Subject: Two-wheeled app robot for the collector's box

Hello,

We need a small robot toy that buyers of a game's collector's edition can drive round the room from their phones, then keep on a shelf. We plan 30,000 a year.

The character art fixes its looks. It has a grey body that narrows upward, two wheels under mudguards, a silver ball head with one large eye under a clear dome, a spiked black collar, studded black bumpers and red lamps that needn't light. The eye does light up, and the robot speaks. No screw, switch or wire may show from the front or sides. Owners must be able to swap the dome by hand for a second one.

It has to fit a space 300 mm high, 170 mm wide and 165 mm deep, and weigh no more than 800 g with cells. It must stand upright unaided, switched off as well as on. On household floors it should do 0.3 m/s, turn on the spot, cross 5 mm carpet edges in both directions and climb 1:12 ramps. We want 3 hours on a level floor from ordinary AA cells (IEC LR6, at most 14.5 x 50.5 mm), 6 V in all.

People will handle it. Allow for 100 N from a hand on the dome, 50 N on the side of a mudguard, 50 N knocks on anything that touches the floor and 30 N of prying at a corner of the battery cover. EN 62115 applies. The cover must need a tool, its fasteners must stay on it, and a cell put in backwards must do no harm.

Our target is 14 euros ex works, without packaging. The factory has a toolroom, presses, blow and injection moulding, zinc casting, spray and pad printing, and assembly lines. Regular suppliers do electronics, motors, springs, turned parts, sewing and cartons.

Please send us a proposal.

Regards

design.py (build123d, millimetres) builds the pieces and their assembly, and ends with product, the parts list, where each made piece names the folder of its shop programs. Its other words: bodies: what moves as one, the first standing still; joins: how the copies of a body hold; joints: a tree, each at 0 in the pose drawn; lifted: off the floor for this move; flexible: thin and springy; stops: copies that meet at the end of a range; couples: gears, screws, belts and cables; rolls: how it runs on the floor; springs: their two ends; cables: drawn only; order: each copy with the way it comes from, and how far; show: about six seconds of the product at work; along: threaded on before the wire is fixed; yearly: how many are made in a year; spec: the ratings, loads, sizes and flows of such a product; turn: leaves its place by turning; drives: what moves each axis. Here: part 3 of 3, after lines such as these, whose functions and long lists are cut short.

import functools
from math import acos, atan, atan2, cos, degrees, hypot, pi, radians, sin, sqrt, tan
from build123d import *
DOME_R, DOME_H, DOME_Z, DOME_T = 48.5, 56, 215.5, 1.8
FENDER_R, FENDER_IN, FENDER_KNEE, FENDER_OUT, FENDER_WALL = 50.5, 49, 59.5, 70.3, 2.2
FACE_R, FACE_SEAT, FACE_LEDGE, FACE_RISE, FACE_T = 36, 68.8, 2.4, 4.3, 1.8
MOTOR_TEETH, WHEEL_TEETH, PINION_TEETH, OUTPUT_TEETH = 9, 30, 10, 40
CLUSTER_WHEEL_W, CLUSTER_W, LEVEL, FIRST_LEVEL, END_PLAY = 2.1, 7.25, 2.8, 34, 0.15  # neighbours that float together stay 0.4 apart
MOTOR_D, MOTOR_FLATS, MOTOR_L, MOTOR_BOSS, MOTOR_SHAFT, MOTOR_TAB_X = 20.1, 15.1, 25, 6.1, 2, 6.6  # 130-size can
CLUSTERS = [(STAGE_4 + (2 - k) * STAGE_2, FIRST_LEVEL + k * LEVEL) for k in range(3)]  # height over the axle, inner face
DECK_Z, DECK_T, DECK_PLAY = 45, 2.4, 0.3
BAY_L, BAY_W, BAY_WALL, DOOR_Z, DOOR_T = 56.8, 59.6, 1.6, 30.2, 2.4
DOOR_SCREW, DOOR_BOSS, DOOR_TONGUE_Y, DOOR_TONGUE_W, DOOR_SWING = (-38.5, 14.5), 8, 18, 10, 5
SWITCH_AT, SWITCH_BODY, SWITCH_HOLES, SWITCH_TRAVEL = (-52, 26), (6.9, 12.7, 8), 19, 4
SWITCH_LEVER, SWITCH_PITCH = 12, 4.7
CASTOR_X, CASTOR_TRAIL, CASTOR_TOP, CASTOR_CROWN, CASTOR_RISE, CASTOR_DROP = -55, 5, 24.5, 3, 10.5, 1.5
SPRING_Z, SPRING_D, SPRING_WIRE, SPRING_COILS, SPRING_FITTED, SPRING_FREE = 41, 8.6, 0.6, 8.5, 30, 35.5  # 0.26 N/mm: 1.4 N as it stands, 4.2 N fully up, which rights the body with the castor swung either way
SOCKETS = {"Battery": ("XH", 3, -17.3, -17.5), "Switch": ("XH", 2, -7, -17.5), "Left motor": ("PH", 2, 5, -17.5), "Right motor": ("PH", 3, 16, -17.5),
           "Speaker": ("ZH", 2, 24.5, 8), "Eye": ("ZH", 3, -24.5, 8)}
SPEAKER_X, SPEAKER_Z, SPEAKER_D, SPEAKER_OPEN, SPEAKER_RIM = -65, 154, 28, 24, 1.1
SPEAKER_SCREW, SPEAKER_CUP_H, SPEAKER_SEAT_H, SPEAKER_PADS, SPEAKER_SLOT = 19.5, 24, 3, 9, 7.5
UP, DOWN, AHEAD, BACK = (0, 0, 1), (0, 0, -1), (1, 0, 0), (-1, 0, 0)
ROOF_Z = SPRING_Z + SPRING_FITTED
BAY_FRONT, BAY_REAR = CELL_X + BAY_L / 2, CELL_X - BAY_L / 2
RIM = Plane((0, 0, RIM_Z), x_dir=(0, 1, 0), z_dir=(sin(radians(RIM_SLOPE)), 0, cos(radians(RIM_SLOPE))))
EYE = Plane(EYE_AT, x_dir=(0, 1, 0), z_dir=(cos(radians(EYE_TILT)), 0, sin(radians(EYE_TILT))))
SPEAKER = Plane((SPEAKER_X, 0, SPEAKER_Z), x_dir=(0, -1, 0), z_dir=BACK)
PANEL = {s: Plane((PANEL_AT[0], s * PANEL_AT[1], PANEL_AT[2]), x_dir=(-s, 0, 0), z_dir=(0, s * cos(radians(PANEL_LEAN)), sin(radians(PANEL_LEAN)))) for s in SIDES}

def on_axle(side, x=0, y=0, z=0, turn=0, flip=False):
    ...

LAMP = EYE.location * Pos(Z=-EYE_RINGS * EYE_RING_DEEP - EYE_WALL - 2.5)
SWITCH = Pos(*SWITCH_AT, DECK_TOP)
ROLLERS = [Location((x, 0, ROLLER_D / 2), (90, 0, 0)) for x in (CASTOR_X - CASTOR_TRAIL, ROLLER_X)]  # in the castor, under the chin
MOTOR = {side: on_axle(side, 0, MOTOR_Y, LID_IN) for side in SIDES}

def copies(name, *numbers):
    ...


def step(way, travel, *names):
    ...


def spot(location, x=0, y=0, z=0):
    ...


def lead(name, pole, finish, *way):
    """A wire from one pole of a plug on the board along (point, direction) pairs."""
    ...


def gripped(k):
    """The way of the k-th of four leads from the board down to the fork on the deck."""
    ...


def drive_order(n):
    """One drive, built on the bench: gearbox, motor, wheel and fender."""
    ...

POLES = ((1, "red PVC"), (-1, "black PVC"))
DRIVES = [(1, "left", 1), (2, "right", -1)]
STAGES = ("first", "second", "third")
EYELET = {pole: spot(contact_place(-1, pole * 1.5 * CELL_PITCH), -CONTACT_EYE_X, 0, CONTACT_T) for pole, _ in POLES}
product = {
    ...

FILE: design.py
    "joints": [
        *[{"name": f"{side} wheel", "type": "hinge", "on": "frame", "moves": f"{side} wheel", "at": spot(on_axle(s, z=FENDER_IN)), "axis": [0, 1, 0]} for _, side, s in DRIVES],
        *[{"name": f"{side} {stage} cluster", "type": "hinge", "on": "frame", "moves": f"{side} {stage} cluster", "at": spot(on_axle(s, 0, y, z + CLUSTER_W / 2)), "axis": [0, 1, 0]}
          for _, side, s in DRIVES for stage, (y, z) in zip(STAGES, CLUSTERS)],
        *[{"name": f"{side} rotor", "type": "hinge", "on": "frame", "moves": f"{side} rotor", "at": spot(MOTOR[s]), "axis": [0, 1, 0]} for _, side, s in DRIVES],
        {"name": "castor swivel", "type": "turn-slide", "on": "frame", "moves": "castor", "at": [CASTOR_X, 0, DECK_Z], "axis": [0, 0, 1], "range": [-CASTOR_DROP, CASTOR_RISE], "lifted": True},
        {"name": "castor roller", "type": "hinge", "on": "castor", "moves": "roller", "at": spot(ROLLERS[0]), "axis": [0, 1, 0]},
        {"name": "front roller", "type": "hinge", "on": "frame", "moves": "front roller", "at": spot(ROLLERS[1]), "axis": [0, 1, 0]},
        {"name": "power switch", "type": "slide", "on": "frame", "moves": "switch", "at": spot(SWITCH), "axis": [0, 1, 0], "range": [0, SWITCH_TRAVEL]},
    ],
    "stops": [
        *[{"joint": "power switch", "at": at, "between": ["Switch lever-1", "Power switch-1"]} for at in (0, SWITCH_TRAVEL)],
        *[{"joint": "castor swivel.slide", "at": at, "between": [copy, "Chassis-1"]} for at, copy in ((-CASTOR_DROP, "Castor washer-1"), (CASTOR_RISE, "Castor fork-1"))],
    ],
    "springs": [{"copy": "Castor spring-1", "from": ["castor", [CASTOR_X, 0, SPRING_Z]], "to": ["frame", [CASTOR_X, 0, ROOF_Z]]}],
    "couples": [couple for n, side, _ in DRIVES for couple in (
        {"follows": f"{side} third cluster", "drive": f"{side} wheel", "ratio": -OUTPUT_TEETH / PINION_TEETH, "between": [f"Cluster gear-{3 * n}", f"Output gear-{n}"]},
        {"follows": f"{side} second cluster", "drive": f"{side} third cluster", "ratio": -WHEEL_TEETH / PINION_TEETH, "between": copies("Cluster gear", 3 * n - 1, 3 * n)},
        {"follows": f"{side} first cluster", "drive": f"{side} second cluster", "ratio": -WHEEL_TEETH / PINION_TEETH, "between": copies("Cluster gear", 3 * n - 2, 3 * n - 1)},
        {"follows": f"{side} rotor", "drive": f"{side} first cluster", "ratio": -WHEEL_TEETH / MOTOR_TEETH, "between": [f"Motor pinion-{n}", f"Cluster gear-{3 * n - 2}"]})],
    # At 6 V the motor runs free at 14000 rpm and 0.13 A, and stalls at 3.7 mN m and 1.15 A. Through 120:1 at 60 %, 0.38 A gives 0.066 N m.
    # Behind cells, fuses and bridge, two stalled motors get 0.78 A each, which is 0.17 N m.
    # The controller holds the wheels to 87 rpm (0.35 m/s) and ramps at 0.8 m/s2, at which the tyres keep their grip.
    "drives": [{"joint": f"{side} wheel", "by": [f"Motor-{n}", f"Motor shaft-{n}"], "rated": 0.066, "peak": 0.17, "speed": 522} for n, side, _ in DRIVES],
    "rolls": {"along": [1, 0, 0], "wheels": [["left wheel", "Tyre-1"], ["right wheel", "Tyre-2"], ["castor roller", "Castor roller-1"], ["front roller", "Castor roller-2"]]},
    # Rails: 6 V from four AA cells. On a level floor each motor takes 0.17 A and the board 0.08 A, so 3 hours take 1.26 Ah
    # of the 1.5 Ah that LR6 cells give at 0.42 A. At rated torque it is 0.84 A and 1.4 hours, with both motors stalled 1.6 A.
    # It passes the 1.1 A resettable fuse, the power switch, which is the stop and cuts everything,
    # and a MOSFET against reversed cells. 6 V feeds the TB6612 (1.2 A a channel, 3.2 A at the peak)
    # and the 3.3 V low-dropout regulator, 0.5 A, for radio, gyro, speaker amplifier and lamp.
    # Each motor has a 0.22 ohm shunt, by which the controller stops it after a second over 0.5 A,
    # and a resettable fuse of its own that holds 0.4 A and trips at 0.8 A; one stalled motor takes 0.85 A.
    # Each lead is a pair of 0.13 mm2 wires on the outer poles of its own JST plug: battery, switch, left motor, right motor, speaker and eye lamp.
    # The speaker's lead hangs in a loop, so that it is plugged and unplugged with the rear shell drawn back.
    "cables": [
        lead("Battery", 1, "red PVC", *gripped(1), ((-28, 27, 51), (-1, 0.3, 0.2)), ((-39, 27.5, 55.5), BACK), (EYELET[1], (0, -1, -1))),
        lead("Battery", -1, "black PVC", *gripped(0), ((-23, 14, 49), (0, -1, 0)), ((-23, -16, 49), (0, -1, 0)), ((-29, -27, 51), (-1, -0.3, 0.2)), ((-39, -27.5, 55.5), BACK), (EYELET[-1], (0, 1, -1))),
        *[lead("Switch", pole, "yellow PVC", *gripped(k), ((-28, 30 + pole, 53), (-1, 0.4, 0.2)), ((-41, 30.5 + pole, 57), BACK), (spot(SWITCH, 0.9, (1 + pole) * SWITCH_PITCH / 2, SWITCH_BODY[2] + 2), BACK)) for pole, k in ((-1, 2), (1, 3))],
        *[lead(f"{side.capitalize()} motor", pole, finish, ((20, s * 3 - 2, 108 - 2 * s * pole), BACK), (spot(MOTOR[s], pole * MOTOR_TAB_X, 1, -MOTOR_L - 2.8), DOWN)) for _, side, s in DRIVES for pole, finish in POLES],
        *[lead("Speaker", pole, finish, ((-8, -24 - pole, 126), BACK), ((-28, -30 - pole, 100), DOWN), ((-30, -8, 76 - pole), (0, 1, 0)), ((-30, 24 - pole, 100), UP), ((-42, 27 - pole, 140), (-1, 0, 1)),
               (spot(SPEAKER.location, -SPEAKER_D / 2 - 2, 0, 1.3 - SPEAKER_SLOT - 0.6 * pole), (0, -1, 0)), (spot(SPEAKER.location, -SPEAKER_D / 2 + 2, 0, 1.3 - SPEAKER_SLOT - 0.6 * pole), (0, -1, 0)),
               (spot(SPEAKER.location, -SPEAKER_PADS, pole * 1.3, -3.8), (-1, -1, 0))) for pole, finish in POLES],
        *[lead("Eye", pole, finish, ((14, 10 - pole, 148), (-0.5, -0.4, 1)), ((0, -pole * 1.25, 195), UP), (spot(LAMP, -pole * 1.25, 0, -4), tuple(EYE.z_dir))) for pole, finish in POLES],
    ],
    "order": [
        *drive_order(1), *drive_order(2),
        {"group": "castor", "steps": [{"put": ["Castor fork-1"]}, step(DOWN, 20, "Castor roller-1"), step((0, 1, 0), 16, "Roller pin-1")]},
        {"group": "eye", "steps": [{"put": ["Eye cup-1"]}, step(-EYE.z_dir, 8, "Eye lamp-1"), step(EYE.z_dir, 12, "Eye lens-1")]},
        {"group": "head", "steps": [{"put": ["Head-1"]}, step(EYE.z_dir, 35, "@eye")]},
        {"group": "board", "steps": [{"put": ["Main board-1"]}, step(BACK, 8, *[f"{name} socket-1" for name in SOCKETS])]},
        {"group": "chin", "steps": [{"put": ["Chin-1"]}, step(DOWN, 20, "Castor roller-2"), step((0, 1, 0), 16, "Roller pin-2")]},
        {"group": "front", "steps": [
            {"put": ["Front shell-1"]}, step(AHEAD, 10, "Front lens left-1", "Front lens right-1"), step((0, 1, 0), 6, "Stud-1"), step((0, -1, 0), 6, "Stud-2"),
            step(AHEAD, 35, "Front bumper-1"), step(BACK, 10, *copies("Bumper screw", 1, 2)), step(AHEAD, 60, "Collar-1"),
            step(BACK, 60, "@board"), step(BACK, 10, *copies("Board screw", 1, 2, 3, 4)),
            *[step(PANEL[s].z_dir, 10, name) for n, side, s in DRIVES for name in (f"Side panel {side}-1", f"Shoulder disc-{n}")]]},
        {"group": "rear", "steps": [
            {"put": ["Rear shell-1"]}, step(BACK, 10, "Rear lens left-1", "Rear lens right-1"), step((0, 1, 0), 6, "Stud-3"), step((0, -1, 0), 6, "Stud-4"), step(RIM.z_dir, 10, "Hood rim-1"),
            step(BACK, 25, "Rear bumper-1"), step(AHEAD, 10, *copies("Bumper screw", 3, 4)),
            step(AHEAD, 110, "Speaker-1"), step(AHEAD, 110, "Speaker housing-1"), step(AHEAD, 10, *copies("Speaker screw", 1, 2))]},
        {"put": ["Chassis-1"]}, step(UP, 6, *copies("Door insert", 1, 2)),
        {"put": copies("Link contact", 1, 2, 3) + copies("End contact", 1, 2), "from": [0, 0, 1], "travel": 35},
        step(UP, 10, *copies("Contact screw", *range(1, 6))),
        step(UP, 16, "Power switch-1", "Switch lever-1"), step(UP, 10, *copies("Switch screw", 1, 2)),
        step(DOWN, 40, "Castor spring-1"), step(DOWN, 45, "@castor"), step(UP, 5, "Castor washer-1"), step(UP, 10, "Castor screw-1"),
        step(DOWN, 20, "@chin"), step(DOWN, 10, *copies("Chin screw", 1, 2)),
        step(UP, 45, "@drive 1"), step(UP, 45, "@drive 2"), step(UP, 10, *copies("Drive screw", 1, 2, 3, 4)),
        step(AHEAD, 75, "@front"), step(BACK, 120, *copies("Chassis screw", 1, 2)), step(BACK, 60, "@head"), step(BACK, 80, *copies("Head screw", 1, 2)),
        step(BACK, 110, *[f"{name} plug-1" for name in SOCKETS]), step(BACK, 80, "@rear"), step(BACK, 85, *copies("Shell screw", 1, 2, 3, 4)),
        step(DOWN, 20, *copies("Cell", 1, 2, 3, 4)),
        {"put": ["Battery door-1"], "turn": {"at": [BAY_FRONT, 0, DOOR_Z - DOOR_T], "axis": [0, -1, 0], "angle": DOOR_SWING}, "path": [[-3, 0, -0.2], [0, 0, -30]]},
        step(DOWN, 22, *copies("Door screw", 1, 2)),  # screwed through the door's undersize holes, in which they stay
        step(UP, 85, "Dome-1"),
    ],
    "show": [
        {"move": {"power switch": SWITCH_TRAVEL}, "seconds": 0.4},
        {"light": True, "seconds": 0.4},
        {"move": {"roll": 300}, "seconds": 2},
        {"move": {"castor swivel.turn": 180}, "seconds": 0.5},
        {"move": {"roll": 0}, "seconds": 2},
        {"move": {"castor swivel.turn": 0}, "seconds": 0.5},
    ],
    "spec": {"size": [144, 150, 272], "grams": 710, "volts": 6, "run_hours": 3, "loads": [
        {"on": "Dome-1", "newtons": 100, "way": [0, 0, -1], "at": [0, 0, DOME_Z + DOME_H]},  # a hand leans on it
        {"on": "Fender face-1", "newtons": 50, "way": [0, -1, 0], "at": spot(on_axle(1, 0, 8, FENDER_OUT + FACE_RISE))},  # a hand grips it
        {"on": "Chin-1", "newtons": 50, "way": [-1, 0, 0], "at": spot(ROLLERS[1])},  # knocks on the two rollers
        {"on": "Castor fork-1", "newtons": 50, "way": [1, 0, 0], "at": spot(ROLLERS[0])},
        {"on": "Battery door-1", "newtons": 30, "way": [0, 0, -1], "at": [BAY_REAR + 1, BAY_W / 2 - 1, DOOR_Z]},  # a pry at its corner
    ]},
}
